Subject: Spraying drone for the district crews

We are the national plant protection service. Our district crews treat locust bands and crop disease where tractors cannot go, and today they do it with knapsacks. We need a battery quadcopter that sprays. We expect to take 600 a year under a framework tender, so this is a middle-priced product: price counts, but so do repairs in the districts.

It must carry 30 litres (30 kg) and weigh no more than 35.5 kg ready to fly with an empty tank. Our chargers are for 52 V packs. A charge should last 0.13 h, just under eight minutes, at an average draw of 8 kW. Gusts are common, so we ask for 1,280 N of full thrust in all. It should spray at least 9 litres a minute, and the pilot needs a view ahead and a warning of obstacles in front and behind.

Crews start from a mat 2.8 m square, and the turning rotors must stay within it. For the road, the aircraft goes into a load space 1.1 m long, 1.1 m wide and 0.9 m high, without removing the rotors. One person must be able to fold it and change the battery without tools, and no hold should need more than 200 N.

It works in spray mist and dust and is hosed down every evening, so the electronics need IP65. It must survive a level landing at 3 g with a full tank. District workshops have hand tools only, and must be able to change a spray nozzle or the pumps without taking the frame apart.

The designer's answer:

**What the load does to four rotors**

The limits give a take-off mass of 65.5 kg. The parts as I have drawn them add up to about 40.5 kg empty, so I size for 70.5 kg, or 692 N: 173 N a rotor in hover and 320 N at full thrust. The other load cases are a 3 g level landing (70.5 × 9.81 × 3 = 2,075 N, or 519 N a leg) and the pull of the blades on their hubs.

**Rotor size against the mat and the battery**

Large rotors hover on less power, and the mat sets their limit. I choose 1,041 mm propellers on a 2,050 mm diagonal. They sweep 2,490 mm and leave 155 mm of mat on each side. Ideal hover power is 1.6 kW a rotor, or 6.4 kW in all. With 800 mm rotors it would be 8.3 kW, 30% more from the same pack.

At 70% overall efficiency the draw falls from about 9.1 kW with a full tank to 4.0 kW empty. With up to 1.5 kW for spraying, the mean is near 8 kW. A 51.8 V, 28 Ah pack holds 1.45 kWh, and 0.13 h at 8 kW takes 1.04 kWh of it.

Each rotor has a direct-drive outrunner of 8 N m rated and 15 N m peak, so there is no gearbox to keep clean. If 320 N takes the full 15 N m, a full-tank hover takes 15 × 173 / 320 = 8.1 N m. That is just over the rating until some liquid is sprayed, and it stays open: at 65.5 kg it would be 7.5 N m, and the windings' heat has to be worked out.

Two 6002 bearings carry each shaft. A blade of 165 g, with its centre about 0.25 m out, pulls 0.165 × 0.25 × 377² = 5.9 kN at 3,600 rpm. Its 12 mm steel pin therefore stands in double shear between the hub and a 4 mm top plate: 5.9 kN on 2 × 63 mm² is 47 MPa. The pin also bends between the two, which stresses it more and is still to be calculated.

**Arms that must pass each other**

The rotor sits 637 mm from the fold. Arms folded straight down would hit the floor, which is only 502 mm below them. Arms folded level would meet, because the front and rear arm on one side need the same space beside the frame. So I tilt each pivot 20° from vertical. The front arms rise as they fold back and the rear ones drop as they fold forward, and they lie in clips about 117 mm above and below the arm plane.

The tilt has a price: on the front arms, thrust now tries to open the hinge with 320 × 0.637 × sin 20° = 70 N m. Bending at the fold is 204 N m. A single latch hook across a 60 mm joint would take 3.4 kN at one point. I use a socket that nests in a half shell, with a winged sleeve screwed over both. Its 5 mm thread has a lead angle of 1.5° and locks itself. A 15° cone draws the socket home, and a ball plunger clicks in. I estimate that 15 N m on the wings clamps the fold with 90 N m, still to be tested. That is about 180 N on each wing, 42 mm out.

The arm is a 50 × 47 mm carbon tube. Where it leaves the socket it sees 179 N m and 66 MPa.

**Tank in the middle, power behind, electronics in front**

The liquid's centre lies about 22 mm from the rotors' centre, so emptying hardly changes the trim. The battery hangs behind, and the pumps and electronics in front balance part of its weight. The tank drops between two hollow side beams, rests on rubber pads and lifts straight out once its hose and level sensor are unplugged.

The frame is a rectangle of 30 × 60 mm aluminium extrusion, with a milled block at each corner between 3 mm plates. Carbon plates would be lighter, but the beams double as ducts for leads and hoses, and they suit the price.

The pack slides on two moulded guides, so its floating 500 A contacts carry no weight. Two spring catches hold about 30 N each, so lifting the 9.5 kg pack takes 93 + 60 = 153 N. Copper plates take the current to eight screwed lugs. At full thrust I expect 4 × 110 + 28 = 468 A.

**Keeping water out of two bays only**

Sealing the whole frame would mean sealing every hinge. I keep two dry bays, under the front and rear canopies, and let ducts, corners and arms drain. Slit rubber blocks close the ducts round the leads, and foam closes the canopies. Outside the bays the speed controllers are potted, and controllers, nozzles, pumps and lamps have sealed supply plugs. The guard over the motors' bullet plugs won't keep out dust or the evening hose, so a rubber boot on each controller's collar closes round all three leads. It is packed with silicone grease, as the leads lie 0.3 mm apart, too close for a lip round each.

**Spray under the rotors**

A spray boom would have to fold as well. Instead, one spinning-disc nozzle hangs under each motor, where the downwash carries the droplets. The rear stalks swing in 70° so that their arms pass the front legs. Two bought pumps of 5.5 L/min hang with the flow meter on one bracket under the nose. Hoses of 8 mm run through beams and arms, beside the leads. In each arm they lie coiled, with about 130 mm to give where folding takes about 95 mm.

**Legs**

The legs are 25 × 1.5 mm aluminium tube. If crossbar and skid gave no help, 519 N acting 190 mm out would bend a leg with 99 N m, which is 160 MPa against a yield near 275 MPa.

**Making 600 a year**

- **Extrusions:** beams, motor mounts, hinge parts and leg sockets start as slices of extruded section, which puts most of the shape into a cheap die.
- **Plates and brackets:** these are laser cut, some bent, and need no tooling of their own.
- **Round motor parts:** these are turned.
- **Small nylon parts:** clips, straps and guides are moulded, because there are two to eight of each to an aircraft. They need draft and even walls.
- **Canopies:** their moulds are dear for 600 a year, but the rims must meet foam all round.
- **Tank:** rotational moulding in polyethylene makes the large hollow in one piece. Its sealing seats are faced afterwards.

**Assembly and repair**

The frame is screwed up flat on a jig. Then come the clips, battery dock, trays and seals, the landing gear, electronics and pumps, the arms with their motors, the canopies, the tank and battery, and the blades last. An atomiser comes off with four screws, with its plug and hose port behind it. A pump comes off its bracket with three, after its plug and hoses. The whole bracket hangs on two, but the leads of camera and flow meter must first be unplugged under the front canopy.

**Check against the request**

- **30 litres:** tight. The hollow works out at about 30 L up to the filler neck, with no air space to spare. The tank's shoulder must be raised before its mould is made; to be tested by filling.
- **35.5 kg empty:** missed, at about 40.5 kg. It costs hover current and the motors' continuous margin, and it is the first thing to work on. The 5 kg must come out of the beams, corner blocks, hinges, motor mounts and part of the pack's unused 28%. What each can give has to be worked out, and a smaller pack works harder at full thrust.
- **0.13 h at 8 kW, 52 V:** met on capacity, using 72% of the pack; the draw itself is to be tested.
- **1,280 N:** to be tested. Each drive takes 5.7 kW for an ideal 4.0 kW, so it must reach 70% overall. The 500 A socket has only 6% in hand at 52 V, and none once the pack sags to 468 × 52 / 500 = 48.7 V. It needs a higher rating before release, and the pack's maker must confirm the current.
- **9 L/min:** met on the pumps' rating, 11 L/min; each nozzle must pass 2.25 L/min, which is to be tested.
- **View and warning:** met in equipment, with a camera and front and rear radar; ranges to be tested.
- **2.8 m mat:** met, 2.49 m.
- **Load space:** met, about 0.96 m wide, 0.91 m long and 0.79 m high when folded.
- **No tools, 200 N:** no tools, met; the forces are to be tested. I estimate 180 N on each wing of the sleeve, and 153 N at the battery plus the friction of its contacts, for which 47 N are left. The snap of the arm clips has no figure yet; it and that friction must be settled before release.
- **IP65:** to be tested. The bays rest on 15 pieces of foam, four duct blocks, two membrane grommets and beads of sealant, and the canopies must be refitted with care. Camera, radars, RTK antennas, flow meter, level sensor, the battery with its gauge and the motors' bullet plugs lie outside them and are still to be proven.
- **3 g landing:** to be tested by dropping; a landing on two legs would double the 160 MPa to 320, over the yield, unless the crossbars and skids take enough of it. Their share needs a sum first.
- **Workshop repairs:** met for nozzles and pumps.
- **Middle price:** not costed.

Two more trade-offs are mine. Three M3 screws, set with threadlocker, hold each rotor shaft down. One M5 screw in the middle would be quicker to fit, but if it backed out, the rotor could fly off. Any two of the three carry the 320 N at 32 MPa, and a loose one meets the bearing cover after one turn. There is no stop button: the radio disarms the drives, and the pack has its own switch.

**Still to be changed**

The model that follows doesn't have the weight saving, the raised tank shoulder or the higher-rated battery socket yet, and that holds up delivery to the crews.

design.py (build123d, millimetres) builds the pieces and their assembly, and ends with product, the parts list, where each made piece names the folder of its shop programs. Its other words: bodies: what moves as one, the first standing still; joins: how the copies of a body hold; joints: a tree, each at 0 in the pose drawn; stops: copies that meet at the end of a range; followers: pushed along until they touch; cables: drawn only; order: each copy with the way it comes from, and how far; show: about six seconds of the product at work; bends: pressed aside as the other moves; carries: the load of its use; yearly: how many are made in a year; spec: the ratings, loads, sizes and flows of such a product; drives: what moves each axis; tools: tool points with their payload; balances: it walks, flies, swims or balances. Part 1 of 5:

FILE: design.py
"""Folding 30 litre spraying quadcopter. The nose points to +y, the filler to -x."""

import math
from functools import cache

from build123d import *


# ---------------------------------------------------------------- sizes
# Heights count from the plane of the four arms. r runs along an arm, v toward its hinge side.
ARM_Z = 502
MOTOR_R = 1025
CORNERS = {"front right": (1, 1), "front left": (-1, 1), "rear left": (-1, -1), "rear right": (1, -1)}
PITCH = {3: 0.5, 4: 0.7, 5: 0.8, 6: 1, 8: 1.25}  # ISO 261 coarse threads
CLEAR = {3: 3.4, 4: 4.5, 5: 5.5, 8: 8.5}  # their clearance holes
CLINCH_HOLE = {3: 4.2, 5: 6.4}
DRAFT, EDGE = 1, 0.3
SHUT_OFF = 3  # the lean of the open edges of a moulding, along which cavity and core shut on each other

# Centre frame
BEAM_W, BEAM_H = 30, 60
BEAM_FLANGE, BEAM_WEB, BEAM_RIB, RIB_Z = 5, 2, 5, 22  # two ribs in the outer web take its screws
BEAM_X, CROSS_Y = 160, 255
BEAM_IN, BEAM_OUT, BEAM_END, BEAM_TOP = BEAM_X - BEAM_W / 2, BEAM_X + BEAM_W / 2, CROSS_Y + BEAM_W / 2, BEAM_H / 2
# Ducts, corner pockets and arms carry the hoses and may get wet: they drain, and seals in the ducts' ends part them from the two dry bays
WINDOW_Y, WINDOW = 204, (48, 40)  # cable window in the outer web, toward the corner block's pocket
RISER, RISER_HOLE, RISER_BUSH = (158.5, 243), 20, (20.3, 17.5, 10)  # the hoses rise into the ducts at the front, and the same holes drain them at the rear
POCKET_DRAIN, POCKET_DRAIN_D = (303, -2), 5
PLATE_T = 3
DECK = BEAM_TOP + PLATE_T
BLOCK_R, BLOCK_V, BLOCK_Y = 324, 34, 154  # a corner block's outer face, side face and foot
POCKET_R, POCKET_V, POCKET_Y = 311, 22, (178, 244)
BOSS_D, BOSS_L, BOSS_BORE = 47.95, 46, 36
BLOCK_SCREWS, FOOT_SCREW, BLOCK_TAP = [(317, 27), (317, -17), (315, -46)], (194, 165), 10
BEAM_SCREWS, END_SCREW = [(153, 219), (167, 219)], (BEAM_X, 260)
CROSS_SCREWS = [(x, CROSS_Y + y) for x in (115, 135) for y in (-6, 6)]  # four to a plate: 780 N on each at full thrust, which their friction holds
GUIDE_SCREWS = [(153, 187), (167, 187)]
CROSS_INNER, CROSS_OUTER = 52, 90  # M4 holes in the crossbeams
PLATE_TIP = 105
ANTENNA_AT, ANTENNA_HOLE = (195, 195), 16.5
STRIP_T, STRIP_H, STRIP_V, STRIP_Z, STRIP_TAP = 2, 54, -60, 19, 7

# Fold. z runs along the arm from the block's face, x toward the pivot.
FOLD_TILT, FOLD_ANGLE = 20, 136
PIVOT_X, PIVOT_Z = 40, 64
HARD_COAT = 0.025  # stub, socket and sleeve run on each other and are hard anodised; half of the coat grows outward, and their fits leave room for it
BUTT_Z, STUB_L, STUB_D, NOSE_D, NEST_D = 62, 136, 65, 60, 54.1 + 2 * HARD_COAT
LOCK_D, LOCK_ROOT, LOCK_PITCH, LOCK_FROM, LOCK_TO = 64, 61, 5, 82, 106  # a square thread whose lead of 1.5 degrees locks itself
STUB_GAP, SLEEVE_GAP, LOCK_PLAY = 3, 2.5, 0.3  # the grooves' widths, and the play across
EAR_R, EAR_OUT, EAR_IN, EAR_FROM, EAR_FLOOR, EAR_RELIEF = 10.5, 24, 12, 40, 28, 6.5
STUB_SCREWS = [(9, 90), (39, 90), (9, 270), (39, 270), (9, 180)]  # station, angle from the pivot's side
STUB_BORE = [(24.5, 0), (24, 0.5), (24, BOSS_L + 1), (21, BOSS_L + 1), (21, BUTT_Z), (NEST_D / 2, BUTT_Z), (NEST_D / 2, STUB_L - 0.5), (NEST_D / 2 + 0.5, STUB_L)]
STUB_SKIN = [(STUB_D / 2 - 0.5, 0), (STUB_D / 2, 0.5), (STUB_D / 2, LOCK_FROM - 6), (NOSE_D / 2, LOCK_FROM - 6), (NOSE_D / 2, STUB_L - 0.8), (NOSE_D / 2 - 0.8, STUB_L)]
STUB_SINK = 0.6  # the screws' heads lie this far under the crest
STUB_SEAM = (16, 1.1, 0.6)  # the groove that sets off the collar: station, width, depth
TUBE_D, TUBE_BORE, TUBE_FROM, TUBE_PAST = 50, 47, 72, 45
SOCKET_D, SOCKET_END, LUG_R, LUG_W, LUG_TO, LUG_BLEND = 54, 143, 10, 21 - 2 * HARD_COAT, 76, 3.2
CONE_FROM, CONE_ANGLE = 138, 15  # the sleeve seats on the socket's cone: 15 N m on its wings clamp the fold with 90 N m, and thrust opens it with 70
CONE_SLOPE = math.tan(math.radians(CONE_ANGLE))
SOCKET_SKIN = [(SOCKET_D / 2, BUTT_Z), (SOCKET_D / 2, CONE_FROM), (SOCKET_D / 2 - (SOCKET_END - CONE_FROM) * CONE_SLOPE, SOCKET_END)]
SOCKET_BORE = [(22, BUTT_Z), (22, TUBE_FROM), (25.05, TUBE_FROM), (25.05, SOCKET_END - 0.3), (25.25, SOCKET_END)]
TUBE_PIN, TUBE_PIN_Z = (4, 4), 90  # a pin through socket and tube clocks the tube while its glue sets
PIVOT_D, BUSH_BORE, BUSH_CLOSURE = 10, 8.03, 0.04  # the bush is bored larger by as much as it closes when it is pressed in
PIVOT_WASHER = (2 * LUG_R, PIVOT_D + 0.2, EAR_IN - LUG_W / 2 - HARD_COAT)  # the pivot's nut draws the ears on two friction washers until the arm stays put, at 7 N m
PIVOT_BUSH = (PIVOT_D + 0.05, BUSH_BORE + BUSH_CLOSURE, 2 * EAR_IN - 0.6)  # outside, bore, length; 0.05 tight in the lug and clear of the ears
PLUNGER, PLUNGER_BALL, PLUNGER_OUT, PLUNGER_GAP, DIMPLE = (6, 14), 3.5, 1, 0.4, 2.5  # an M6 ball plunger, its ball's stroke, the gap before its nose and the hole that it clicks into
LOCK_DETENT_Z, LOCK_DIMPLES = 122, range(-28, 29, 7)  # a row of holes in the stub's nose, so that the sleeve clicks in wherever it seats
SLEEVE_D, SLEEVE_FROM, SLEEVE_TO, SLEEVE_THREAD_TO = 72, 79, 150, 103
SLEEVE_SHOULDER, SLEEVE_BORE, SLEEVE_NECK = CONE_FROM - 1, 60.15 + 2 * HARD_COAT, 50.8
SLEEVE_RELIEF = (LOCK_D / 2 + 0.4, 8)  # radius and length
SLEEVE_INSIDE = [(SLEEVE_RELIEF[0], SLEEVE_FROM), (SLEEVE_RELIEF[0], SLEEVE_THREAD_TO + SLEEVE_RELIEF[1]), (SLEEVE_BORE / 2, SLEEVE_THREAD_TO + SLEEVE_RELIEF[1]), (SLEEVE_BORE / 2, SLEEVE_SHOULDER),
                 (SOCKET_D / 2 + (CONE_FROM - SLEEVE_SHOULDER) * CONE_SLOPE, SLEEVE_SHOULDER), (SLEEVE_NECK / 2, CONE_FROM + (SOCKET_D - SLEEVE_NECK) / 2 / CONE_SLOPE), (SLEEVE_NECK / 2, SLEEVE_TO)]
SLEEVE_GROOVE = (141, 5, 3)  # station, width, depth
WING_R, WING_T, WING_FROM, WING_TO = 47, 9, 86, 132
SLEEVE_SKIN = [(SLEEVE_D / 2 - 1, SLEEVE_FROM), (SLEEVE_D / 2, SLEEVE_FROM + 1), (SLEEVE_D / 2, SLEEVE_TO - 1), (SLEEVE_D / 2 - 1, SLEEVE_TO)]
WING_SKIN = [(WING_R - 4, WING_FROM), (WING_R, WING_FROM + 4), (WING_R, WING_TO - 6), (WING_R - 6, WING_TO)]
LOCK_TURNS, STUB_GROOVE_FROM, LOCK_LEAD_IN = 12, 80.2, 1.6
SLEEVE_GROOVE_FROM = STUB_GROOVE_FROM + STUB_GAP - 0.02  # the flanks that pull the sleeve home touch
COIL_FROM, COIL_R, COIL_PITCH, COIL_TURNS = 510, 18, 100, 3  # leads and hose lie coiled in the tube and give 130 mm; folding takes 95

# Arm clips
CLIP_Y, CLIP_T, CLIP_WEB, CLIP_RIM = 132, 16, 3, 3
CLIP_BORE, CLIP_HEAD, CLIP_MOUTH, CLIP_OPEN = 33, 42, 10, 62  # radii; the mouth's direction and half angle
CLIP_FOOT, CLIP_BOLTS = (4, 43, 56), (15, RIB_Z)
PAD_T, PAD_W = 8, 8  # the pad's mouth is 44 wide, and the tube snaps in through it

# Motor pod. x runs outward from the rotor's axis.
MOUNT_L, MOUNT_D, MOUNT_TOP, MOUNT_PAD = 90, 57, 33, (78, 5)
MOUNT_EAR, MOUNT_SLIT, MOUNT_FOOT, MOUNT_BOTTOM = 7, 2, (38, 6), -47
MOUNT_WINDOWS, MOUNT_WINDOW = (-17, 17), (7, 32)
CLAMP_X, CLAMP_Z, HOSE_WAY = (13, -13, -39), -35, 16
MOUNT_HOLES, MOUNT_HOLE = (31, 8, -8), 3
MOUNT_BORE, MOUNT_LEAD_IN, TUBE_HOLE = TUBE_D + 0.1, 0.5, 4.1  # a screw on each side of the mount stands in a hole of the tube and keeps the rotor upright
MOTOR_SCREWS, NOZZLE_SCREWS, LAMP_SCREW, LAMP_TAP = (25, 33), (15, 13), (4, -37), 7
BEARING = (15, 32, 9)  # 6002
BEARING_Z = (39, 58)
SPACER = (BEARING[1] - 0.1, 28, BEARING_Z[1] - BEARING_Z[0] - BEARING[2])
INNER_SPACER = (19, 15.25, SPACER[2] - 0.03)  # backs the upper ring when the shaft is pressed in; the shaft's screws close the 0.03 and preload both bearings
SHAFT_WASHER, SHAFT_PCD, SHAFT_TAP = (20, 1.5), 8, 8  # three screws, of which any two hold the rotor; a loose one meets the bearing cover after one turn
BASE_D, BASE_TOP, BASE_TUBE, COVER_D, COVER_T, COVER_PCD = 116, 41, 39.95, 68, 2.5, 60
STATOR_D, STATOR_Z, STATOR_H, STATOR_SLOTS, MAGNETS = 111, 46, 15, 36, 42
BASE_SKIN = [(BASE_D / 2 - 0.5, MOUNT_TOP), (BASE_D / 2, MOUNT_TOP + 0.5), (BASE_D / 2, BASE_TOP - 0.5), (BASE_D / 2 - 0.5, BASE_TOP), (35, BASE_TOP), (35, 44), (24, 44), (24, STATOR_Z),
             (BASE_TUBE / 2, STATOR_Z), (BASE_TUBE / 2, 68.5), (BASE_TUBE / 2 - 0.5, 69)]
BASE_BORE = [(COVER_D / 2 + 0.1, MOUNT_TOP), (COVER_D / 2 + 0.1, MOUNT_TOP + COVER_T), (26, MOUNT_TOP + COVER_T), (26, BEARING_Z[0]), (16.5, BEARING_Z[0]), (16, BEARING_Z[0] + 0.5),
             (16, BEARING_Z[1] + BEARING[2]), (14, BEARING_Z[1] + BEARING[2]), (14, 69)]
LEAD_SLOT = (-37, 18)  # inner end and width
BELL_D, RING_BORE, BELL_FOOT, BELL_RIM, BELL_TOP, BELL_UNDER = 120, 117, 62.3, 67, 80, 76.5
BELL_SEAT = RING_BORE + 0.08  # a whole ring below the vents, pressed into the magnet ring with retaining compound
VENTS, VENT_Z, VENT_D, VENT_DEPTH, PILOT_D = 24, (68, 72), 12, 4.4, 20
BELL_SKIN = [(BELL_SEAT / 2 - 0.4, BELL_FOOT), (BELL_SEAT / 2, BELL_FOOT + 0.4), (BELL_SEAT / 2, BELL_RIM), (BELL_D / 2, BELL_RIM), (BELL_D / 2, 73.5), (BELL_D / 2 - 1.5, 75), (28, BELL_TOP)]
BELL_BORE = [(56.5, BELL_FOOT), (56.5, VENT_Z[1] + 0.3), (54, VENT_Z[1] + 0.8), (24, BELL_UNDER), (PILOT_D / 2, BELL_UNDER), (PILOT_D / 2, BELL_TOP)]
SHAFT_FOOT, SHAFT_FLANGE, SHAFT_TOP = BEARING_Z[0] + 0.3, 69.5, 84
SHAFT_D = 15.01
SHAFT_SKIN = [(7, SHAFT_FOOT), (SHAFT_D / 2, SHAFT_FOOT + 0.5), (SHAFT_D / 2, BEARING_Z[1] + BEARING[2]), (9.5, BEARING_Z[1] + BEARING[2]), (9.5, SHAFT_FLANGE), (22, SHAFT_FLANGE), (22, BELL_UNDER),
              (PILOT_D / 2 - 0.02, BELL_UNDER), (PILOT_D / 2 - 0.02, SHAFT_TOP - 0.5), (PILOT_D / 2 - 0.5, SHAFT_TOP)]
COVER_SKIN = [(COVER_D / 2, MOUNT_TOP), (COVER_D / 2, MOUNT_TOP + COVER_T), (15.9, MOUNT_TOP + COVER_T), (15.9, BEARING_Z[0])]
COVER_BORE = [(0, MOUNT_TOP + 1), (13.5, MOUNT_TOP + 1), (13.5, BEARING_Z[0])]
HUB_W, HUB_BAR, HUB_TOP, HUB_BLOCK, HUB_SCREWS, HUB_SEAT, HUB_WELL = 30, 88, 100, 44, (9, 15), 95, 8
BLADE_PIVOT, ROOT_T, TOP_PLATE_T, PROP_D = 40, 10, 4, 1041
BUSH_D, BUSH_FLANGE, BUSH_TOP, BUSH_TAP = 12, (16, 2), HUB_TOP + TOP_PLATE_T, 16  # a flanged steel pin, in double shear in hub and plate; the blade's bolt screws into it
BUSH_SKIN = [(BUSH_FLANGE[0] / 2, BELL_TOP + 0.1), (BUSH_FLANGE[0] / 2, BELL_TOP + BUSH_FLANGE[1]), (BUSH_D / 2 + 0.025, BELL_TOP + BUSH_FLANGE[1]), (BUSH_D / 2 + 0.025, HUB_BAR - 0.8),
             (BUSH_D / 2 - 0.025, HUB_BAR - 0.3), (BUSH_D / 2 - 0.025, BUSH_TOP - EDGE), (BUSH_D / 2 - 0.025 - EDGE, BUSH_TOP)]
BOLT_WASHER = (16, 8.4, 1.6)  # ISO 7089
WASHER_T, DISC_SPRING = 0.5, (25, 12.2, 0.7, 1.6)  # DIN 2093 C25; in its 1 mm gap it presses with 570 N, and the blade holds 2 N m
BLADE_Z = HUB_BAR + WASHER_T + ROOT_T / 2
# Blade rows: radius, leading edge, trailing edge, thickness, pitch angle, rise
BLADE = [(46, 11, -11, 9, 0, 0), (58, 12, -13, 9, 2, 0), (72, 16, -22, 9, 10, 0), (92, 22, -32, 9, 16, 0), (135, 30, -42, 8, 18, 0), (175, 33, -45, 7.5, 17, 0), (215, 31, -42, 7, 14, -1),
         (250, 27, -36, 6, 12, -1), (290, 22, -31, 5.5, 11, -2), (340, 19, -27, 5, 9, -2), (400, 17, -24, 4, 8, -3), (460, 14, -20, 3.2, 7, -3), (500, 12, -15, 2.6, 6, -4), (PROP_D / 2, 10, -11, 2, 6, -4)]
ESC_X, ESC_W, ESC_Z, ESC_LEADS = (-190, -84), 48, 27, -136
LEAD_HOLE, DRIVE_PLUG = 26, (22, 20)  # a round plug under the controller ends the arm's leads and passes the tube's hole
LEAD_GROMMET = (32, DRIVE_PLUG[0], 19)  # it seals that plug into the tube: flange, bore and lower end
POD_PLUG = (11, 12, 6)  # the round plug of a nozzle, pump or lamp passes every way on its route: diameter, length and depth in its socket
STRAP_X, STRAP_W, STRAP_T, STRAP_TOP, STRAP_HOLE, ESC_EAR = (-105, -168), 16, 2.5, 20, 30.5, (21, 27)
GUARD_Z, GUARD_WALL, GUARD_SCREWS = (31, 56), 2, (-73, 17)
PHASE_PITCH, PHASE_Z = 5.5, 37  # the three phase leads' spacing and height at the controller
PLUG_COLLAR, PLUG_BOOT = (0.3, 1.3, 5), (2.8, 16)  # the collar's bore and outside, as distances from the leads, and its length; the boot's wall and length

# Nozzle
HEAD_D, HEAD_NECK, HEAD_BOTTOM, HEAD_RING, HEAD_FLANGE, HEAD_WAY = 54, 32, -72, 15, 5, 6.5
STALK_D, STALK_BORE, STALK_BOTTOM, STALK_THREAD, STALK_PITCH, STALK_END = 24, 16, -154, 22, 1.5, 11  # M22 x 1.5
STALK_RELIEF, STALK_DRAIN = (STALK_THREAD - 2.2, 2.5), 3  # diameter and width
SWING_Z, SWING_ANGLE = -63, 70  # the stalk swings in under the arm on two trunnions, so that a rear arm folds past the front leg
INDEX_Z, INDEX_PIN, INDEX_PLAY, INDEX_STROKE = -67, 3, 0.1, 4.5  # an index pin locks it: in a hole when upright, over the lip of its mouth when stowed
INDEX_TIP, INDEX_BODY, INDEX_KNOB = 8.1, (12.8, 30), (10, 6)  # radii of the pin's tip and of the plunger's ends; the knob's diameter and length
STALK_NOTCH, TRUNNION = 10, (4.5, 3, 15)  # the hose's room below the pivot; the dog point's diameter and length, and the screw's
HEAD_FORK = STALK_D + 0.1
LINER = (HOSE_WAY + 0.3, 13.5, 25)  # a rubber sleeve lines the hose's way through mount and tube; below it the hose has room for a bend of R 25
HEAD_GROOVE = (HEAD_BOTTOM + HEAD_RING, MOUNT_BOTTOM - HEAD_FLANGE - HEAD_BOTTOM - HEAD_RING, (HEAD_D - HEAD_NECK) / 2)
DISC_D, DISC_Z, DISC_T, DISC_TEETH, DISC_SHAFT = 82, -235, 2, 36, 8
SHROUD_D, SHROUD_Z, SHROUD_RIBS, NOZZLE_D, NOZZLE_JOINT = 90, -226, 24, 42, -178
NOZZLE_LUGS, NOZZLE_LUG, NOZZLE_TAP = (16.5, 16.5), (7, 6), 7  # four screws hold the atomiser under its cap
NOZZLE_WELL, NOZZLE_PORT, NOZZLE_SOCKET = (16, -190), 5, -8  # the well under the cap, and the x of its push-in port and its socket
WELL_DRAIN = 3  # what runs down the stalk leaves at the well's floor, so that the plug never stands in it

# Landing gear
SKID_X, FOOT_D, LEG_D, LEG_WALL, LEG_SPLAY, LEG_RAKE = 294, 42, 25, 1.5, 16, 27
LEG_BEND, LEG_BEND_Y, LEG_END_Y, FOOT_FROM, FOOT_RISE = 60, 324, 278, 284, 22
COUPLING_D, COUPLING_L, SPIGOT_L, COUPLING_BORE = 30, 20, 25, 17
BAR_D, BAR_WALL, BAR_Z, BAR_SHORT, BAR_HOLE = 18, 1.5, -206, 20, 4.1
TEE_WALL, TEE_RING, TEE_ARM, TEE_BOLT = 2.5, 22, 48, 34
TEE_GAP = 0.4  # left between the halves, so that the bolts squeeze the tubes
LEG_SHORT, LEG_SOCKET_L, LEG_SOCKET_W, LEG_FLANGE, LEG_BOLT, LEG_BORE = 14, 50, 33, 6, 23, LEG_D + 0.1
LEG_SCREWS, LEG_FLANGE_PLAN = [(-27, 0), (22, 25), (22, -25)], [(-34, 9, 5), (-20, 17, 5), (13, 32, 5), (33, 32, 5)]

# Canopies and trays
WALL, CANOPY_W, CANOPY_STEP, CANOPY_EDGE = 2.5, 176, 286, 5
CANOPY_BLEND = WALL / 2  # the radius in the inside corners of a recess; their outsides have one wall more
NOSE_Y, TAIL_Y, HOOD_FROM, TAIL_FROM = 400, 390, 176, 239
HOOD_PLAN = [(CANOPY_W, HOOD_FROM, 7), (CANOPY_W, 305, 40), (131, NOSE_Y, 30)]
HOOD_ROOF = [(190, -100), (190, 55), (118, 85, 150), (63, 96, 9), (42, 130, 12)]
HOOD_RIDGE = [(160, 0), (300, 0), (420, -64)]
TAIL_PLAN = [(CANOPY_W, TAIL_FROM, 7), (CANOPY_W, TAIL_Y, 55)]
TAIL_ROOF = [(220, -100), (220, 79), (331, 79, 30), (407, 59), (407, -100)]
DOCK, DOCK_FLOOR, DOCK_SCREWS = [(74, 220), (74, 268, 10), (49, 292, 10)], 54, (36, 262)
TRAY_T, TRAY_BEND, TRAY_SLOPE, BULKHEAD_Y, GASKET_T, GASKET_W, GASKET_GAP = 2, 280, 9, 173, 4, 8, 2.6
SEAM, BEAD = 1, 4  # the trays follow the frame this closely, and a bead of sealant covers the seam
TRAY_NECK = PLATE_TIP - SEAM
RIM, RIM_BOSS, DECK_GASKET_T, DECK_GASKET_X = DECK + 2, 8, 3, (172, 176)  # the canopies' rims squeeze foam on the corner plates, until a boss under each screw seats
CORNER_SEAL_T, CORNER_SEAL_END, GASKET_PAD = 8, 290, (42, 14)  # foam behind the rim's step, and round the tabs behind the inserts
INSERT, INSERT_T, NOTCH = (91, 70, 15), 4, (68, 52)
TAB_W, TAB_H, TAB_SCREWS, REAR_RADAR, REAR_RADAR_Z = 40, 22, (9, 13), 36, 27
TAIL_TABS, TAIL_SCREWS = (25, 35), (30, TAB_SCREWS[1])
BULKHEAD_TOP, FRONT_STRIP, REAR_STRIP = 43, (2 * BEAM_IN, 10, 5), (2 * PLATE_TIP + 1, 6.7, 5)  # foam strips close the canopies toward the bay
DOCK_SEAL, DOCK_SEAL_GAP = (62, 34, 3), 2  # a foam ring round the battery's socket
GROMMET, GROMMET_HOLE, SMALL_GROMMET, GROMMET_LIP = (118, 205), 22, 14, 1.5
DUCT_SEAL_T, DUCT_SEAL_GRIP, DUCT_SLIT = 8, 0.8, 0.5  # a rubber block in each end of a duct; its oversize shuts the slits through which the leads are laid in
DRIVE_LEAD, PHASE_LEAD, NOZZLE_LEAD, HOSE = 6.5, 5.2, 5, 8  # 8 AWG silicone wire; the windings' sleeved ends, 10 mm2; two cores of 18 AWG and a signal core
# Where each lead passes a duct's seal: x, z and diameter
THROUGH_LANES = {"plus": (150.5, 19, 4), "minus": (156, 19, 4), "signal": (161, 19, 3)}
FRONT_LANES = {**THROUGH_LANES, "antenna": (165.5, 19, 2.5), "rear nozzle": (156, 12.5, NOZZLE_LEAD), "front nozzle": (163, 12.5, NOZZLE_LEAD), "rear drive": (151, 6, 3.5), "front drive": (164, 6, 3.5)}
REAR_LANES = {**THROUGH_LANES, "front plus": (152.5, -3, DRIVE_LEAD), "rear plus": (162, -3, DRIVE_LEAD), "front minus": (152.5, -12, DRIVE_LEAD), "rear minus": (162, -12, DRIVE_LEAD)}

# Tank
TANK_Y, TANK_WALL, TANK_EDGE, TANK_SEAT = 17, 3, 9, DECK + 4
SHOULDER = [(TANK_SEAT, 213, 150, 70), (110, 213, 150, 70), (146, 180, 130, 45)]  # height, half width, half length, corner
BELLY_Y, BELLY = 26, [(60, 135, 127, 24), (-200, 135, 127, 24), (-254, 124, 97, 24)]
SCOOP = [(110, 66, 122, 98), (150, 77, 95, 122)]  # height, inner half width, inner edge, outer half width
FILLER_AT, FILLER_TILT, FILLER_THREAD, FILLER_MOUTH = (-190, 184), 30, 123, 104  # the neck's top
VENT_X, VENT_TOP_Z, VENT_THREAD, VENT_MOUTH = 100, 164, 41, 24
SUMP_Y, SUMP_Z, SUMP_THREAD, SUMP_MOUTH = 75, -292, 61, 42
CAP_PITCH, CAP_WALL, CAP_SKIRT, CAP_DRAFT, CAP_TURNS = 5, 3, 2.2, 1, 5
RIDGE_H, RIDGE_CREST, RIDGE_FLANK, RIDGE_FROM, RIDGE_TURNS = 2.5, 1.4, 30, -12, 1.6  # a buttress thread with its flat flank down
CAP_PLAY, CAP_GROOVE, CAP_RELIEF = {"filler": 0.65, "vent": 0.35, "outlet": 0.35}, 3.15, 3.7  # the play a side takes 1% of scatter in a neck, and 1.2 of the thread still bears
CAP_BEVEL = 45  # both ends of a cap's thread are countersunk to its root, so that it ends in no feather edge
SEAL_T, SEAL_GAP, OUTLET_RING, VENT_RING = 5, 3.6, (47, 4.5), (25, 4.5)  # a foam ring squeezed 28% in the filler, O-rings squeezed 20% in outlet and vent
VENT_STOP, VALVE_D, VALVE_STEM, AIR_HOLE = 11.5, 18, 3, 2.5  # four holes let in 11 L of air a minute
OUTLET_THREAD, OUTLET_PITCH, OUTLET_BOSS, OUTLET_BORE, SUCTION_HOSE = 16, 1.5, 9, 9, 12
TANK_PAD, CRADLE_SCREW, LEVEL_HOLE = ((139, 173), (-95, 135), TANK_SEAT - DECK), 70, 16
LEVEL_SPOT = (-62, 95)  # the level sensor stands in the floor beside the sump, and reports the last half litre
CRADLE_PLAY, LIP_PLAY, LIP_T = 2.5, 0.3, 3  # the metal clears a belly that is 1% too large, and a rubber lip centres it
TICKS, TICK_PITCH, NECK_BLEND = 6, 11, 2

# Battery, boards and spray module
BATTERY_Y, BATTERY, BATTERY_BOTTOM = -186, (236, 96, 288), -176
HANDLE_LIFT, HANDLE_X, HANDLE_WELL, HANDLE_LEG = 32, 87, 22, (10, 14, 4)  # the pack's handle draws up on two captive legs and leaves 31 mm under its bar: leg, head and its height
DATA_PINS, DATA_PIN = (4, 4), (2, 10)  # four pins between the socket's blades carry the pack's CAN line
SHROUD, SOCKET_FLOAT, SOCKET_FRONT = (52, 28), 1, CROSS_Y - 10  # the blades float in the socket's shroud, so that only the guides carry the pack
GUIDE_W, GUIDE_FACE, GUIDE_TOP, GUIDE_BOTTOM = 30, 114.4, 57, -50
GUIDE_TONGUE, GUIDE_LEAD_IN, GROOVE_W, GROOVE_X, GROOVE_MOUTH = 4.4, (2, 3.5), GUIDE_W + 0.6, 114, (6, 12)  # lead-ins of 30 degrees find the groove from 6 mm off
CATCH_W, CATCH_T, CATCH_R, CATCH_X, CATCH_Z = 18, 0.8, 3.2, 123, -10  # a leaf spring under each guide clicks into the battery
CATCH_TIP, CATCH_TAIL, CATCH_RAMP, CATCH_HOOK, CATCH_FREE = GROOVE_X - 3, 6, 40, 25, 7
CATCH_WINDOW = (CATCH_W + 1.5, (-28, 8))
BOARD_T, POWER_BOARD, POWER_STAND, POWER_SCREWS = 2, (220, 56), 6, (102, RIB_Z)
BUS_X, BUS_Z, BUS_T, BUS_W, BUS_ROW, RISER_W = 17, 44, 3, 24, 13, 22  # 66 square mm of copper to each pole
BUS_LUGS, BUS_TAP, TERMINAL = (30, 45, 60, 75), 90, (10, 14, 8)  # the x of each drive lead's lug and of the board's terminal, and that terminal's size
LUG_PALM, LUG_REACH, LUG_BARREL = (11, 2.5), 12, (8.5, 16)
POWER_ROW, BOARD_RADIUS = -14, 3  # the board's tall parts stand in a row between the bus plates and the tray, 6 mm over it
FEED_PLUG, FEED_PINS, FEED_PIN = (0, POWER_ROW), [(3.6, 0), (-3.6, 0)], 4.5  # plus and minus, and their holes
HUB_BOARD, HUB_T, HUB_Y, HUB_STAND, HUB_HOLES = (204, 54), 1.6, 208, 6, (97, 22)
HUB_ROW = 14
HUB_PLUGS = {"pump right": (82, HUB_ROW), "drive front right": (66, HUB_ROW), "nozzle front right": (50, HUB_ROW), "flow meter": (32, HUB_ROW), "camera": (17, HUB_ROW),
             "radar": (-17, HUB_ROW), "level": (-32, HUB_ROW), "nozzle front left": (-50, HUB_ROW), "drive front left": (-66, HUB_ROW), "pump left": (-82, HUB_ROW),
             "drive rear right": (82, -HUB_ROW), "nozzle rear right": (66, -HUB_ROW), "feed": (40, -HUB_ROW), "controller": (0, 0), "power module": (-36, -HUB_ROW),
             "nozzle rear left": (-55, -HUB_ROW), "drive rear left": (-70, -HUB_ROW), "rear radar": (-84, -HUB_ROW), "battery": (95, 0)}
# Each duty has a housing of its own size, so that no plug mates with another voltage: piece, width, length
PLUG_KINDS = {"pump": ("Spray plug", 16, 8), "nozzle": ("Spray plug", 16, 8), "drive": ("Throttle plug", 7, 6), "power": ("Module plug", 15, 7), "controller": ("Controller plug", 8, 22), "feed": ("Feed plug", 16, 8),
              "battery": ("Data plug", 8, 8)}
SENSOR_PLUG = ("Hub plug", 10, 8)
PLUG_H, FEED_H = 11, 16
FLIGHT_PLUG, FLIGHT_PINS, FLIGHT_PIN = (-30, POWER_ROW), [(2.5, 0), (-2.5, 0)], 2.7  # the flight controller's own supply leaves the power board here
SHELF_T, SHELF_Y, SHELF_L, SHELF_W, POSTS, POST_L = 2, 242, 116, (200, 94), (40, 48), (30, 24)
RAIL, BRACKET_W, BRACKET_Y, BRACKET_BOTTOM, BRACKET_LIP = (140, 20, 12), 278, (237, 346), -140, 18
PUMP_X, PUMP_Z, PUMP_SCREWS, PORT_Y, PORT_Z, PUMP_AXIS = 93, -108, (18, 18), 322, -124, 66
METER_Z, METER_SCREWS, PUMP_LUG = -118, 15, (16, 8)
SPLITTER_X, SPLITTER_W, SPLITTER_Z, SPLITTER_BOTTOM, SPLITTER_MOUTH, SPLITTER_SCREW = 131, 16, (-66, -84), -98, 308, 334  # in the open over each pump's outlet; its own outlets point aft
CAMERA_Y, CAMERA_Z, CAMERA_H, HANGER_W, HANGER_SCREW = 338, -90, 44, 30, (8, -55)
RADAR, RADAR_DROP, RADAR_CLAMP = (78, 36, 68), 9, (40, 16)


# ---------------------------------------------------------------- helpers
def sin(angle):
    return math.sin(math.radians(angle))


def cos(angle):
    return math.cos(math.radians(angle))


def tan(angle):
    return math.tan(math.radians(angle))


def corner(r, v):
    """x and y of a point by the front right arm."""
    return (r + v) * cos(45), (r - v) * cos(45)


def four(x, y):
    return [(sx * x, sy * y) for sx, sy in CORNERS.values()]


def both_sides(points):
    """The right half of an outline, completed by its mirror image."""
    return [*points, *[(-x, y, *r) for x, y, *r in reversed(points)]]


def outline(points, inset=0):
    """A face through corners (x, y) or (x, y, radius), moved inward by inset."""
    spots = [Vector(p[0], p[1]) for p in points]
    if sum(a.cross(b).Z for a, b in zip(spots, spots[1:] + spots[:1])) < 0:
        return outline(points[::-1], inset)
    bends, edges = [], []
    for i, point in enumerate(points):
        come, go = (spots[i] - spots[i - 1]).normalized(), (spots[(i + 1) % len(spots)] - spots[i]).normalized()
        turn = math.atan2(come.cross(go).Z, come.dot(go))
        tip = spots[i] + Vector(-come.Y - go.Y, come.X + go.X) * (inset / (1 + come.dot(go)))
        radius = max(point[2] - inset * math.copysign(1, turn), 0.3) if len(point) > 2 else 0
        reach = radius * math.tan(abs(turn) / 2)
        bends.append((tip - come * reach, come, tip + go * reach))
    for i, (start, come, end) in enumerate(bends):
        if (start - bends[i - 1][2]).length > 1e-6:
            edges.append(Edge.make_line(bends[i - 1][2], start))
        if (end - start).length > 1e-6:
            edges.append(Edge.make_tangent_arc(start, come, end))
    return Face(Wire(edges))


def oblong(x, y, radius):
    """Corners of a rounded rectangle, from its half sizes."""
    return [(*p, radius) for p in four(x, y)]


def level(z, points, inset=0):
    return Pos(0, 0, z) * outline(points, inset)


def drafted(points, z0, z1, inset=0, angle=DRAFT):
    """Two sections for a loft that narrows from z0 to z1."""
    return [level(z0, points, inset), level(z1, points, inset + abs(z1 - z0) * tan(angle))]


def turned(skin, bore=None):
    """The half section of a round piece: (radius, z) up the outside and up the bore."""
    bore = bore or [(0, skin[0][1]), (0, skin[-1][1])]
    return Plane.XZ * outline([*skin, *reversed(bore)])


def groove(radius, z, width, depth):
    return turned([(radius + 1, z), (radius + 1, z + width)], [(radius - depth, z), (radius - depth, z + width)])


def sheet_section(line, thickness, radius):
    """The section of a bent sheet, from the corners of its middle line."""
    spots = [Vector(*p) for p in line]
    ways = [(b - a).normalized() for a, b in zip(spots, spots[1:])]
    sides = {1: [], -1: []}
    for i, spot in enumerate(spots):
        come, go = ways[max(i - 1, 0)], ways[min(i, len(ways) - 1)]
        for side, points in sides.items():
            p = spot + Vector(-come.Y - go.Y, come.X + go.X) * (side * thickness / 2 / (1 + come.dot(go)))
            inner = come.cross(go).Z * side > 0
            points.append((p.X, p.Y, radius + thickness * (not inner)) if 0 < i < len(ways) else (p.X, p.Y))
    return outline(sides[1] + sides[-1][::-1])


def facing(point, way=(0, 0, 1)):
    """A place whose z axis points out of a face."""
    return Plane(origin=point, z_dir=way).location


def above(points, z):
    return [facing((x, y, z)) for x, y in points]


def below(points, z):
    return [facing((x, y, z), (0, 0, -1)) for x, y in points]


def holes(places, d, depth):
    with Locations(*places):
        Cylinder(d / 2, depth, align=(Align.CENTER, Align.CENTER, Align.MAX), mode=Mode.SUBTRACT)


def blind_threads(places, d, depth):
    """Tapped holes, drilled three pitches deeper than the thread."""
    holes(places, d, depth)
    holes(places, d - PITCH[d], depth + 3 * PITCH[d])


def countersinks(places, d, depth):
    """Holes for ISO 10642 heads."""
    holes(places, CLEAR[d], depth)
    for place in places:
        add(place * Solid.make_cone(CLEAR[d] / 2, 1.12 * d + 1, 1.12 * d + 1 - CLEAR[d] / 2, Plane.XY.offset(CLEAR[d] / 2 - 1.12 * d)), mode=Mode.SUBTRACT)


def posts(places, d, height):
    with Locations(*places):
        Cylinder(d / 2, height, align=(Align.CENTER, Align.CENTER, Align.MIN))


def slab(xs, ys, zs, radius=0, mode=Mode.ADD):
    """A box between pairs of coordinates, with its upright edges rounded."""
    corners = [(x, y, radius)[:3 if radius else 2] for x, y in ((xs[0], ys[0]), (xs[1], ys[0]), (xs[1], ys[1]), (xs[0], ys[1]))]
    extrude(level(min(zs), corners), abs(zs[1] - zs[0]), mode=mode)


def span(width, middle=0):
    return middle - width / 2, middle + width / 2


# ---------------------------------------------------------------- places that follow from the sizes
UP, DOWN, AHEAD, BACK = (0, 0, 1), (0, 0, -1), (0, 1, 0), (0, -1, 0)
# A flat piece for the front right corner, turned over where the corner is its mirror image
FLIPS = [Plane(origin=(0, 0, 0), x_dir=(sx, 0, 0), z_dir=(0, 0, sx * sy)).location for sx, sy in CORNERS.values()]
OUTWARD = [Vector(sx, sy, 0).normalized() for sx, sy in CORNERS.values()]
# Front hinges lean up and rear ones down, so that the folded arms pass each other
FOLDS = [Plane(origin=out * BLOCK_R, x_dir=Vector(out.X, -out.Y, 0) * cos(FOLD_TILT) + Vector(0, 0, sy * sin(FOLD_TILT)), z_dir=out) for out, (sx, sy) in zip(OUTWARD, CORNERS.values())]
PODS = [Plane(origin=out * MOTOR_R, x_dir=out, z_dir=UP).location for out in OUTWARD]
BLOCK_AT = Rot(0, 0, 45) * Pos(BLOCK_R, 0, 0)

# Where a folded tube crosses its clip
FOLDED_FROM = FOLDS[0].from_local_coords((PIVOT_X * (1 - cos(FOLD_ANGLE)), 0, PIVOT_Z + PIVOT_X * sin(FOLD_ANGLE)))
FOLDED_WAY = FOLDS[0].x_dir * sin(FOLD_ANGLE) + FOLDS[0].z_dir * cos(FOLD_ANGLE)
STOWED = FOLDED_FROM + FOLDED_WAY * ((-CLIP_Y - FOLDED_FROM.Y) / FOLDED_WAY.Y)
CLIP_EYE = (STOWED.X - BEAM_OUT + CLIP_BORE - PAD_T - TUBE_D / 2, STOWED.Z)

# The front right leg
LEG_WAY = Vector(cos(LEG_RAKE) * sin(LEG_SPLAY), sin(LEG_RAKE), -cos(LEG_RAKE) * cos(LEG_SPLAY))
GEAR = Pos(SKID_X, 0, FOOT_D / 2 - ARM_Z) * Rot(0, -LEG_SPLAY, 0)
LEG_KNEE = (GEAR * Pos(0, LEG_BEND_Y + LEG_BEND * cos(LEG_RAKE), LEG_BEND * (1 + sin(LEG_RAKE)))).position
LEG_TOP, BAR_END = (LEG_KNEE + LEG_WAY * ((z - LEG_KNEE.Z) / LEG_WAY.Z) for z in (-DECK, BAR_Z))
LEG_LEAN = math.degrees(math.acos(-LEG_WAY.Z))
TEE_ANGLE = math.degrees(math.acos(LEG_WAY.X))
LEG_SEATS = [Plane(origin=(sx * LEG_TOP.X, sy * LEG_TOP.Y, LEG_TOP.Z), x_dir=(sx * LEG_WAY.X, sy * LEG_WAY.Y, 0), z_dir=UP).location for sx, sy in CORNERS.values()]
TEES = [Plane(origin=(sx * BAR_END.X, sy * BAR_END.Y, BAR_Z), x_dir=(-sx, 0, 0), z_dir=(0, sx * LEG_WAY.Z, -sx * sy * LEG_WAY.Y)).location for sx, sy in CORNERS.values()]
LEG_FIXINGS = [tuple((LEG_SEATS[0] * Pos(x, y)).position)[:2] for x, y in LEG_SCREWS]  # two under the beam, the third in a clinch nut


def tray_z(y):
    """Height of a tray's top where it slopes up toward the canopy's tip."""
    return -BEAM_TOP + (y - TRAY_BEND) * tan(TRAY_SLOPE)


def tip_face(y):
    """The leaning end face of a canopy, from the middle of its lower edge."""
    z = tray_z(y) - TRAY_T
    return Plane(origin=(0, y - (z + BEAM_TOP) * tan(DRAFT), z), x_dir=(-1, 0, 0), z_dir=(0, cos(DRAFT), sin(DRAFT))).location


SLOPE = Pos(0, TRAY_BEND, -BEAM_TOP) * Rot(TRAY_SLOPE, 0, 0)
TO_REAR = Rot(0, 0, 180)
FLIGHT_MODULE = SLOPE * Pos(-80, 26, 0)  # a second power module feeds only the flight controller and its radio
FILLER = Pos(FILLER_AT[0], TANK_Y, FILLER_AT[1]) * Rot(0, -FILLER_TILT, 0)
VENT = Pos(VENT_X, TANK_Y, VENT_TOP_Z)
SUMP = Pos(0, SUMP_Y, SUMP_Z) * Rot(180, 0, 0)
POWER_AT = Plane(origin=(0, -BEAM_END - POWER_STAND, 0), x_dir=(1, 0, 0), z_dir=BACK).location
HUB_AT = Pos(0, HUB_Y, -BEAM_TOP + HUB_STAND)
SHELF_Z = [BEAM_TOP + sum(POST_L[:k]) + k * SHELF_T for k in range(3)]
BRACKET_TOP = -BEAM_TOP - TRAY_T - RAIL[2]
BRACKET_FACE = BRACKET_Y[0] + TRAY_T / 2
SWING = Pos(0, 0, SWING_Z)
SWING_ROOF = SWING_Z + STALK_D / 2 * sin(SWING_ANGLE) - STALK_NOTCH * cos(SWING_ANGLE)  # the stowed stalk meets it


# ---------------------------------------------------------------- centre frame
BEAM_SECTION = oblong(BEAM_W / 2, BEAM_TOP, 1)
DUCT_TOP = [(BEAM_WEB - BEAM_W / 2, BEAM_TOP - BEAM_FLANGE), (BEAM_W / 2 - BEAM_RIB, BEAM_TOP - BEAM_FLANGE), (BEAM_W / 2 - BEAM_RIB, RIB_Z - 4), (BEAM_W / 2 - BEAM_WEB, RIB_Z - 7)]
BEAM_DUCT = [*[(x, z, 1) for x, z in DUCT_TOP], *[(x, -z, 1) for x, z in reversed(DUCT_TOP)]]
BLOCK_PLAN = [(BEAM_OUT, BLOCK_Y), (BLOCK_Y + BLOCK_V / cos(45), BLOCK_Y, 8), (*corner(BLOCK_R, BLOCK_V), 2), (BEAM_OUT + 2, BLOCK_R / cos(45) - BEAM_OUT - 2)]
BLOCK_HOLES = [*[corner(r, v) for r, v in BLOCK_SCREWS], FOOT_SCREW]
UPPER_HOLES, LOWER_HOLES = [*BLOCK_HOLES, *BEAM_SCREWS, END_SCREW, *CROSS_SCREWS], [*BLOCK_HOLES, END_SCREW, *CROSS_SCREWS]
BLOCK_TIP = BLOCK_PLAN[-1][1]
BEAM_RISERS = below([(RISER[0] - BEAM_X, sy * RISER[1]) for sy in (1, -1)], -BEAM_TOP)


def side_beam_holes():
    """(places, thread, depth)"""
    def along(points):
        return [(x - BEAM_X, sy * y) for x, y in points for sy in (1, -1)]
    bolts = [facing((BEAM_W / 2, sy * CLIP_Y + y, z), (1, 0, 0)) for sy in (1, -1) for y, z in four(*CLIP_BOLTS)]
    return [(above(along([*BEAM_SCREWS, END_SCREW]), BEAM_TOP) + below(along([*LEG_FIXINGS[:2], END_SCREW]), -BEAM_TOP), 5, BEAM_FLANGE),
            (above(along([*GUIDE_SCREWS, (BEAM_X, CRADLE_SCREW)]), BEAM_TOP) + below(along([(BEAM_X, CRADLE_SCREW)]), -BEAM_TOP), 4, BEAM_FLANGE), (bolts, 4, BEAM_RIB)]

@cache
def make_side_beam():
    """Hollow extrusion; it is the duct for the leads and hoses between nose and tail, and its inner web is closed."""
    with BuildPart() as beam:
        extrude(Plane.XZ * outline(BEAM_SECTION), BEAM_END, both=True)
        extrude(Plane.XZ * outline(BEAM_DUCT), BEAM_END, both=True, mode=Mode.SUBTRACT)
        with BuildSketch(Plane.YZ):
            with Locations((WINDOW_Y, 0), (-WINDOW_Y, 0)):
                RectangleRounded(*WINDOW, 8)
        extrude(amount=BEAM_W, mode=Mode.SUBTRACT)
        holes(BEAM_RISERS, RISER_HOLE, BEAM_FLANGE)
        for places, d, depth in side_beam_holes():
            holes(places, d, depth)
    return beam.part


def crossbeam_holes():
    def flanges(half):
        points = [(x, y - CROSS_Y) for x, y in both_sides(half)]
        return above(points, BEAM_TOP) + below(points, -BEAM_TOP)
    def web(points):
        return [facing((x, BEAM_W / 2, z), AHEAD) for x, z in points]
    return [(flanges(CROSS_SCREWS), 5, BEAM_FLANGE), (flanges([(CROSS_INNER, CROSS_Y), (CROSS_OUTER, CROSS_Y)]), 4, BEAM_FLANGE),
            (web(four(*POWER_SCREWS)), 3, BEAM_RIB)]


@cache
def make_crossbeam():
    with BuildPart() as beam:
        extrude(Plane.YZ * outline(BEAM_SECTION), BEAM_IN, both=True)
        extrude(Plane.YZ * outline(BEAM_DUCT), BEAM_IN, both=True, mode=Mode.SUBTRACT)
        for places, d, depth in crossbeam_holes():
            holes(places, d, depth)
    return beam.part


def corner_plate(start, tip, screws, others):
    inner = [*tip, (PLATE_TIP, BEAM_END, 4), (PLATE_TIP, BEAM_END - BEAM_W, 4), (BEAM_IN, BEAM_END - BEAM_W, 4), (BEAM_IN, start, 4)]
    with BuildPart() as plate:
        with BuildSketch():
            add(outline([*BLOCK_PLAN[1:], *inner, (BEAM_OUT, start), BLOCK_PLAN[0]] if start > BLOCK_Y else [*BLOCK_PLAN[1:], *inner]))
            for points, d in [(screws, CLEAR[5]), ([corner(*POCKET_DRAIN)], POCKET_DRAIN_D), *others]:
                with Locations(*points):
                    Circle(d / 2, mode=Mode.SUBTRACT)
        extrude(amount=PLATE_T / 2, both=True)
    return plate.part


@cache
def make_upper_plate():
    return corner_plate(172, [(BEAM_X, BLOCK_TIP, 5), (BEAM_IN, BEAM_END, 5)], UPPER_HOLES, [(GUIDE_SCREWS, CLEAR[4]), ([ANTENNA_AT], ANTENNA_HOLE)])


@cache
def make_lower_plate():
    """It ends flush with the beams, where the tray meets it."""
    return corner_plate(BLOCK_Y, [(BEAM_OUT, BLOCK_TIP - 2), (BEAM_OUT, BEAM_END, 2)], LOWER_HOLES + LEG_FIXINGS[:2], [(LEG_FIXINGS[2:], CLINCH_HOLE[5]), ([RISER], RISER_HOLE)])


def boss_holes():
    """Both sets of screw holes, so that one block serves hinges that lean up and down."""
    angles = [(station, angle + lean) for station, angle in STUB_SCREWS for lean in (FOLD_TILT, -FOLD_TILT)]
    return [facing((station, -BOSS_D / 2 * cos(a), BOSS_D / 2 * sin(a)), (0, -cos(a), sin(a))) for station, a in angles]


BLOCK_TAPS = [tuple((BLOCK_AT.inverse() * Pos(x, y)).position)[:2] for x, y in BLOCK_HOLES]
STRIP_TAPS = [facing((0, -STRIP_V, z), (1, 0, 0)) for z in (STRIP_Z, -STRIP_Z)]
BLOCK_SECTION = BLOCK_AT.inverse() * outline([*BLOCK_PLAN, (BEAM_OUT, BLOCK_TIP - 2)])
BLOCK_POCKET = BLOCK_AT.inverse() * outline([(BEAM_X, POCKET_Y[0]), (POCKET_Y[0] + POCKET_V / cos(45), POCKET_Y[0], 9), (*corner(POCKET_R, POCKET_V), 9),
                                             (POCKET_R / cos(45) - POCKET_Y[1], POCKET_Y[1], 9), (BEAM_X, POCKET_Y[1])])
BOSS_BORE_L = BOSS_L + BLOCK_R - POCKET_R + 3


@cache
def make_corner_block():
    """x runs along the arm from the outer face. The pocket and the boss's bore lead the cables into the side beam."""
    with BuildPart() as block:
        extrude(BLOCK_SECTION, BEAM_TOP, both=True)
        posts([facing((0, 0, 0), (1, 0, 0))], BOSS_D, BOSS_L)
        extrude(BLOCK_POCKET, BEAM_TOP, both=True, mode=Mode.SUBTRACT)
        holes([facing((BOSS_L, 0, 0), (1, 0, 0))], BOSS_BORE, BOSS_BORE_L)
        blind_threads(above(BLOCK_TAPS, BEAM_TOP) + below(BLOCK_TAPS, -BEAM_TOP), 5, BLOCK_TAP)
        blind_threads(STRIP_TAPS, 4, STRIP_TAP)
        holes(boss_holes(), 5, (BOSS_D - BOSS_BORE) / 2 + 1)
    return block.part


STRIP_LINE = [(-STRIP_V - 7, STRIP_T / 2), (-STRIP_V + 14, STRIP_T / 2), (-STRIP_V + 14 + 13 * cos(45), STRIP_T / 2 + 13 * sin(45))]


@cache
def make_canopy_strip():
    """Lies on the block's outer face and covers the canopy's edge."""
    with BuildPart() as strip:
        extrude(Plane.YZ * sheet_section(STRIP_LINE, STRIP_T, STRIP_T), STRIP_H / 2, both=True)
        holes(above([(STRIP_Z, -STRIP_V), (-STRIP_Z, -STRIP_V)], STRIP_T), CLEAR[4], STRIP_T)
    return strip.part


# ---------------------------------------------------------------- fold
def stub_holes():
    seat = STUB_D / 2 - STUB_SINK
    return [facing((seat * cos(a), seat * sin(a), station), (cos(a), sin(a), 0)) for station, a in STUB_SCREWS]


def radial(radius, angle, z):
    """A place on a cylinder about z."""
    return facing((radius * cos(angle), radius * sin(angle), z), (cos(angle), sin(angle), 0))


STUB_DIMPLES = [radial(NOSE_D / 2, 180 + angle, LOCK_DETENT_Z) for angle in LOCK_DIMPLES]
LOCK_DETENT, SLEEVE_TAP = radial(NOSE_D / 2, 180, LOCK_DETENT_Z), radial(WING_R, 180, LOCK_DETENT_Z)
SOCKET_PIN = radial(SOCKET_D / 2, 0, TUBE_PIN_Z)


def ribbed_circle(radius, reach, width, blend, both=False):
    """A circle with a rib along +x, or along both ways, blended at the roots."""
    with BuildSketch() as section:
        Circle(radius)
        Rectangle(reach * (1 + both), width, align=(Align.CENTER if both else Align.MIN, Align.CENTER))
        fillet([v for v in section.vertices() if abs(math.hypot(v.X, v.Y) - radius) < 1e-3 and abs(v.Y) > 1], blend)
    return section.face()


def threaded_ring(crest, root, ends, groove_from, width):
    """A ring with bevelled ends and a right-handed groove, which begins at groove_from on the x axis."""
    inward, (start, end) = math.copysign(1, root - crest), ends
    bevel, sunk = crest + inward * LOCK_LEAD_IN, root + inward * 1.3
    with BuildPart() as turn:
        section = turned(*[[(r, groove_from), (r, groove_from + width)] for r in (crest - inward, root)])
        sweep(section, Edge.make_helix(LOCK_PITCH, LOCK_PITCH, LOCK_D / 2, (0, 0, groove_from)), is_frenet=True)
    with BuildPart() as ring:
        revolve(turned([(bevel, start), (crest, start + LOCK_LEAD_IN), (crest, end - LOCK_LEAD_IN), (bevel, end)], [(sunk, start), (sunk, end)]), Axis.Z)
        for k in range(-2, 6):
            add(Pos(0, 0, k * LOCK_PITCH) * turn.part, mode=Mode.SUBTRACT)
    return ring.part


@cache
def stub_cutaway():
    """Seen along the pivot: what goes to leave the half shell, the butt face and the ears."""
    with BuildSketch() as side:
        add(outline([(-1, STUB_L + 1), (-1, BUTT_Z, EAR_RELIEF), (PIVOT_X, BUTT_Z), (PIVOT_X + EAR_R * cos(30), PIVOT_Z - EAR_R * sin(30)), (STUB_D / 2 + 5, EAR_FROM), (60, EAR_FROM), (60, STUB_L + 1)]))
        with Locations((PIVOT_X - EAR_R - EAR_RELIEF, PIVOT_Z)):
            Circle(EAR_RELIEF)
        with Locations((PIVOT_X, PIVOT_Z)):
            Circle(EAR_R, mode=Mode.SUBTRACT)
    return Plane.XZ * side.face()


STUB_SECTION = ribbed_circle(STUB_D / 2, PIVOT_X + EAR_R + 1, 2 * EAR_OUT, 8.5)
SOCKET_SECTION = ribbed_circle(SOCKET_D / 2, PIVOT_X, LUG_W, LUG_BLEND)
SLEEVE_SECTION = ribbed_circle(SLEEVE_D / 2, WING_R + 1, WING_T, 6.5, both=True)
EAR_SLOT = Plane.YZ.offset(EAR_FLOOR) * Pos(0, BUTT_Z + 15) * outline(oblong(EAR_IN, 29, EAR_RELIEF))


@cache
def make_hinge_stub():
    """Past the butt face it is a half shell, open to the pivot, in which the arm's socket nests."""
    with BuildPart() as stub:
        revolve(turned(STUB_SKIN), Axis.Z)
        add(threaded_ring(LOCK_D / 2, LOCK_ROOT / 2, (LOCK_FROM, LOCK_TO), STUB_GROOVE_FROM, STUB_GAP))
        extrude(Pos(0, 0, EAR_FROM) * STUB_SECTION, PIVOT_Z + EAR_R + 1 - EAR_FROM)
        revolve(turned(STUB_BORE), Axis.Z, mode=Mode.SUBTRACT)
        revolve(groove(STUB_D / 2, *STUB_SEAM), Axis.Z, mode=Mode.SUBTRACT)
        extrude(stub_cutaway(), STUB_D, both=True, mode=Mode.SUBTRACT)
        extrude(EAR_SLOT, 30, mode=Mode.SUBTRACT)
        holes([facing((PIVOT_X, EAR_OUT, PIVOT_Z), AHEAD)], BUSH_BORE, 2 * EAR_OUT)
        countersinks(stub_holes(), 5, 9)
        holes(STUB_DIMPLES, DIMPLE, 4)
    return stub.part


@cache
def make_arm_socket():
    with BuildPart() as socket:
        revolve(turned(SOCKET_SKIN), Axis.Z)
        extrude(Pos(0, 0, BUTT_Z) * SOCKET_SECTION, LUG_TO - BUTT_Z)
        posts([facing((PIVOT_X, -LUG_W / 2, PIVOT_Z), AHEAD)], 2 * LUG_R, LUG_W)
        extrude(Plane.XZ * outline([(PIVOT_X + LUG_R * cos(70), PIVOT_Z + LUG_R * sin(70)), (PIVOT_X + 4, LUG_TO + 1), (PIVOT_X - 6.5, LUG_TO + 1)]), LUG_W, both=True, mode=Mode.SUBTRACT)
        revolve(turned(SOCKET_BORE), Axis.Z, mode=Mode.SUBTRACT)
        holes([facing((PIVOT_X, LUG_W / 2, PIVOT_Z), AHEAD)], PIVOT_D, LUG_W)
        holes([SOCKET_PIN], TUBE_PIN[0], 3)
    return socket.part


def bush(outside, bore, length):
    with BuildPart() as ring:
        revolve(turned([(outside / 2 - EDGE, 0), (outside / 2, EDGE), (outside / 2, length - EDGE), (outside / 2 - EDGE, length)], [(bore / 2, 0), (bore / 2, length)]), Axis.Z)
    return ring.part


@cache
def make_pivot_bush():
    return bush(*PIVOT_BUSH)


@cache
def make_lock_sleeve():
    """Screws on the stub's half thread; its cone centres the socket and drives it onto the butt face, and its bore backs the stub's nose."""
    with BuildPart() as sleeve:
        extrude(Pos(0, 0, WING_FROM) * SLEEVE_SECTION, WING_TO - WING_FROM)
        revolve(turned(WING_SKIN), Axis.Z, mode=Mode.INTERSECT)
        revolve(turned(SLEEVE_SKIN), Axis.Z)
        revolve(turned(SLEEVE_INSIDE), Axis.Z, mode=Mode.SUBTRACT)
        add(threaded_ring((LOCK_ROOT + LOCK_PLAY) / 2, (LOCK_D + LOCK_PLAY) / 2, (SLEEVE_FROM, SLEEVE_THREAD_TO), SLEEVE_GROOVE_FROM, SLEEVE_GAP))
        revolve(groove(SLEEVE_D / 2, *SLEEVE_GROOVE), Axis.Z, mode=Mode.SUBTRACT)
        holes([SLEEVE_TAP], PLUNGER[0], WING_R - NOSE_D / 2 + 1)
    return sleeve.part


def clip_bolt_holes():
    return [facing((CLIP_FOOT[0], y, z), (1, 0, 0)) for y, z in four(*CLIP_BOLTS)]


@cache
def clip_outline():
    """The side view of an arm clip, with z as its y."""
    x, z = CLIP_EYE
    with BuildSketch() as side:
        Polygon((0, -CLIP_FOOT[2] / 2 + 2), (10, -CLIP_FOOT[2] / 2 + 2), (x - 4, z - CLIP_HEAD + 3), (x, z), (x + CLIP_HEAD * cos(135), z + CLIP_HEAD * sin(135)), (4, CLIP_FOOT[2] / 2 - 2), (0, CLIP_FOOT[2] / 2 - 2), align=None)
        with Locations((x, z)):
            Circle(CLIP_HEAD)
            Circle(CLIP_BORE, mode=Mode.SUBTRACT)
        Polygon((x, z), *[(x + 90 * cos(CLIP_MOUTH + a), z + 90 * sin(CLIP_MOUTH + a)) for a in (-CLIP_OPEN, 0, CLIP_OPEN)], align=None, mode=Mode.SUBTRACT)
    return side.face()


@cache
def make_arm_clip():
    """A web with a rim and ribs on both faces; it is drawn along y."""
    x, z = CLIP_EYE
    with BuildSketch() as cells:
        add(clip_outline())
        offset(amount=-CLIP_RIM)
        with Locations(Pos(x / 2, z / 2) * Rot(0, 0, 40)):
            Rectangle(2 * x, 2, mode=Mode.SUBTRACT)
            with Locations(*[(step, 0) for step in (-56, -24, 8, 40)]):
                Rectangle(2, 100, mode=Mode.SUBTRACT)
    with BuildPart() as clip:
        for side in (1, -1):
            extrude(Plane.XZ * clip_outline(), CLIP_T / 2, dir=(0, side, 0), taper=DRAFT)
        for side in (1, -1):
            for cell in cells.faces():
                extrude(Pos(0, side * CLIP_T / 2, 0) * (Plane.XZ * cell), (CLIP_T - CLIP_WEB) / 2, dir=(0, -side, 0), taper=DRAFT, mode=Mode.SUBTRACT)
        foot = [(0, -CLIP_FOOT[2] / 2), (CLIP_FOOT[0] + 0.2, -CLIP_FOOT[2] / 2), (CLIP_FOOT[0] + 0.2, CLIP_FOOT[2] / 2), (0, CLIP_FOOT[2] / 2)]
        for side in (1, -1):
            loft([Plane.XZ * outline(foot), Plane.XZ.offset(side * CLIP_FOOT[1] / 2) * outline(foot, 0.2)], ruled=True)
        holes([Pos(0.2, 0, 0) * at for at in clip_bolt_holes()], CLEAR[4], CLIP_FOOT[0] + 0.2)
    return clip.part


@cache
def make_clip_pad():
    """A rubber strip, bent into the clip's eye."""
    with BuildPart() as pad:
        revolve(Rot(0, 0, CLIP_OPEN) * turned([(CLIP_BORE, -PAD_W / 2), (CLIP_BORE, PAD_W / 2)], [(CLIP_BORE - PAD_T, -PAD_W / 2), (CLIP_BORE - PAD_T, PAD_W / 2)]), Axis.Z, 360 - 2 * CLIP_OPEN)
    return pad.part


# ---------------------------------------------------------------- motor pod
@cache
def mount_section():
    """The extrusion, across the arm: pad, ring, ears and feet."""
    foot_top, pad_under = MOUNT_BOTTOM + MOUNT_FOOT[1], MOUNT_TOP - MOUNT_PAD[1]
    with BuildSketch() as section:
        add(outline(both_sides([(MOUNT_FOOT[0] / 2, MOUNT_BOTTOM, 1), (MOUNT_FOOT[0] / 2, foot_top, 1), (MOUNT_EAR, foot_top, 1), (MOUNT_EAR, 0), (16, 0), (16, pad_under, 2),
                                (MOUNT_PAD[0] / 2, pad_under, 1), (MOUNT_PAD[0] / 2, MOUNT_TOP, 1)])))
        Circle(MOUNT_D / 2)
    return section.face()


MOUNT_KEYS = [facing((0, side * MOUNT_D / 2, 0), (0, side, 0)) for side in (1, -1)]
MOUNT_SIDES = [facing((x, side * MOUNT_D / 2, 0), (0, side, 0)) for x in MOUNT_HOLES for side in (1, -1)]
CLAMP_HEADS, CLAMP_TAPS = ([facing((x, side * MOUNT_EAR, CLAMP_Z), (0, side, 0)) for x in CLAMP_X] for side in (1, -1))
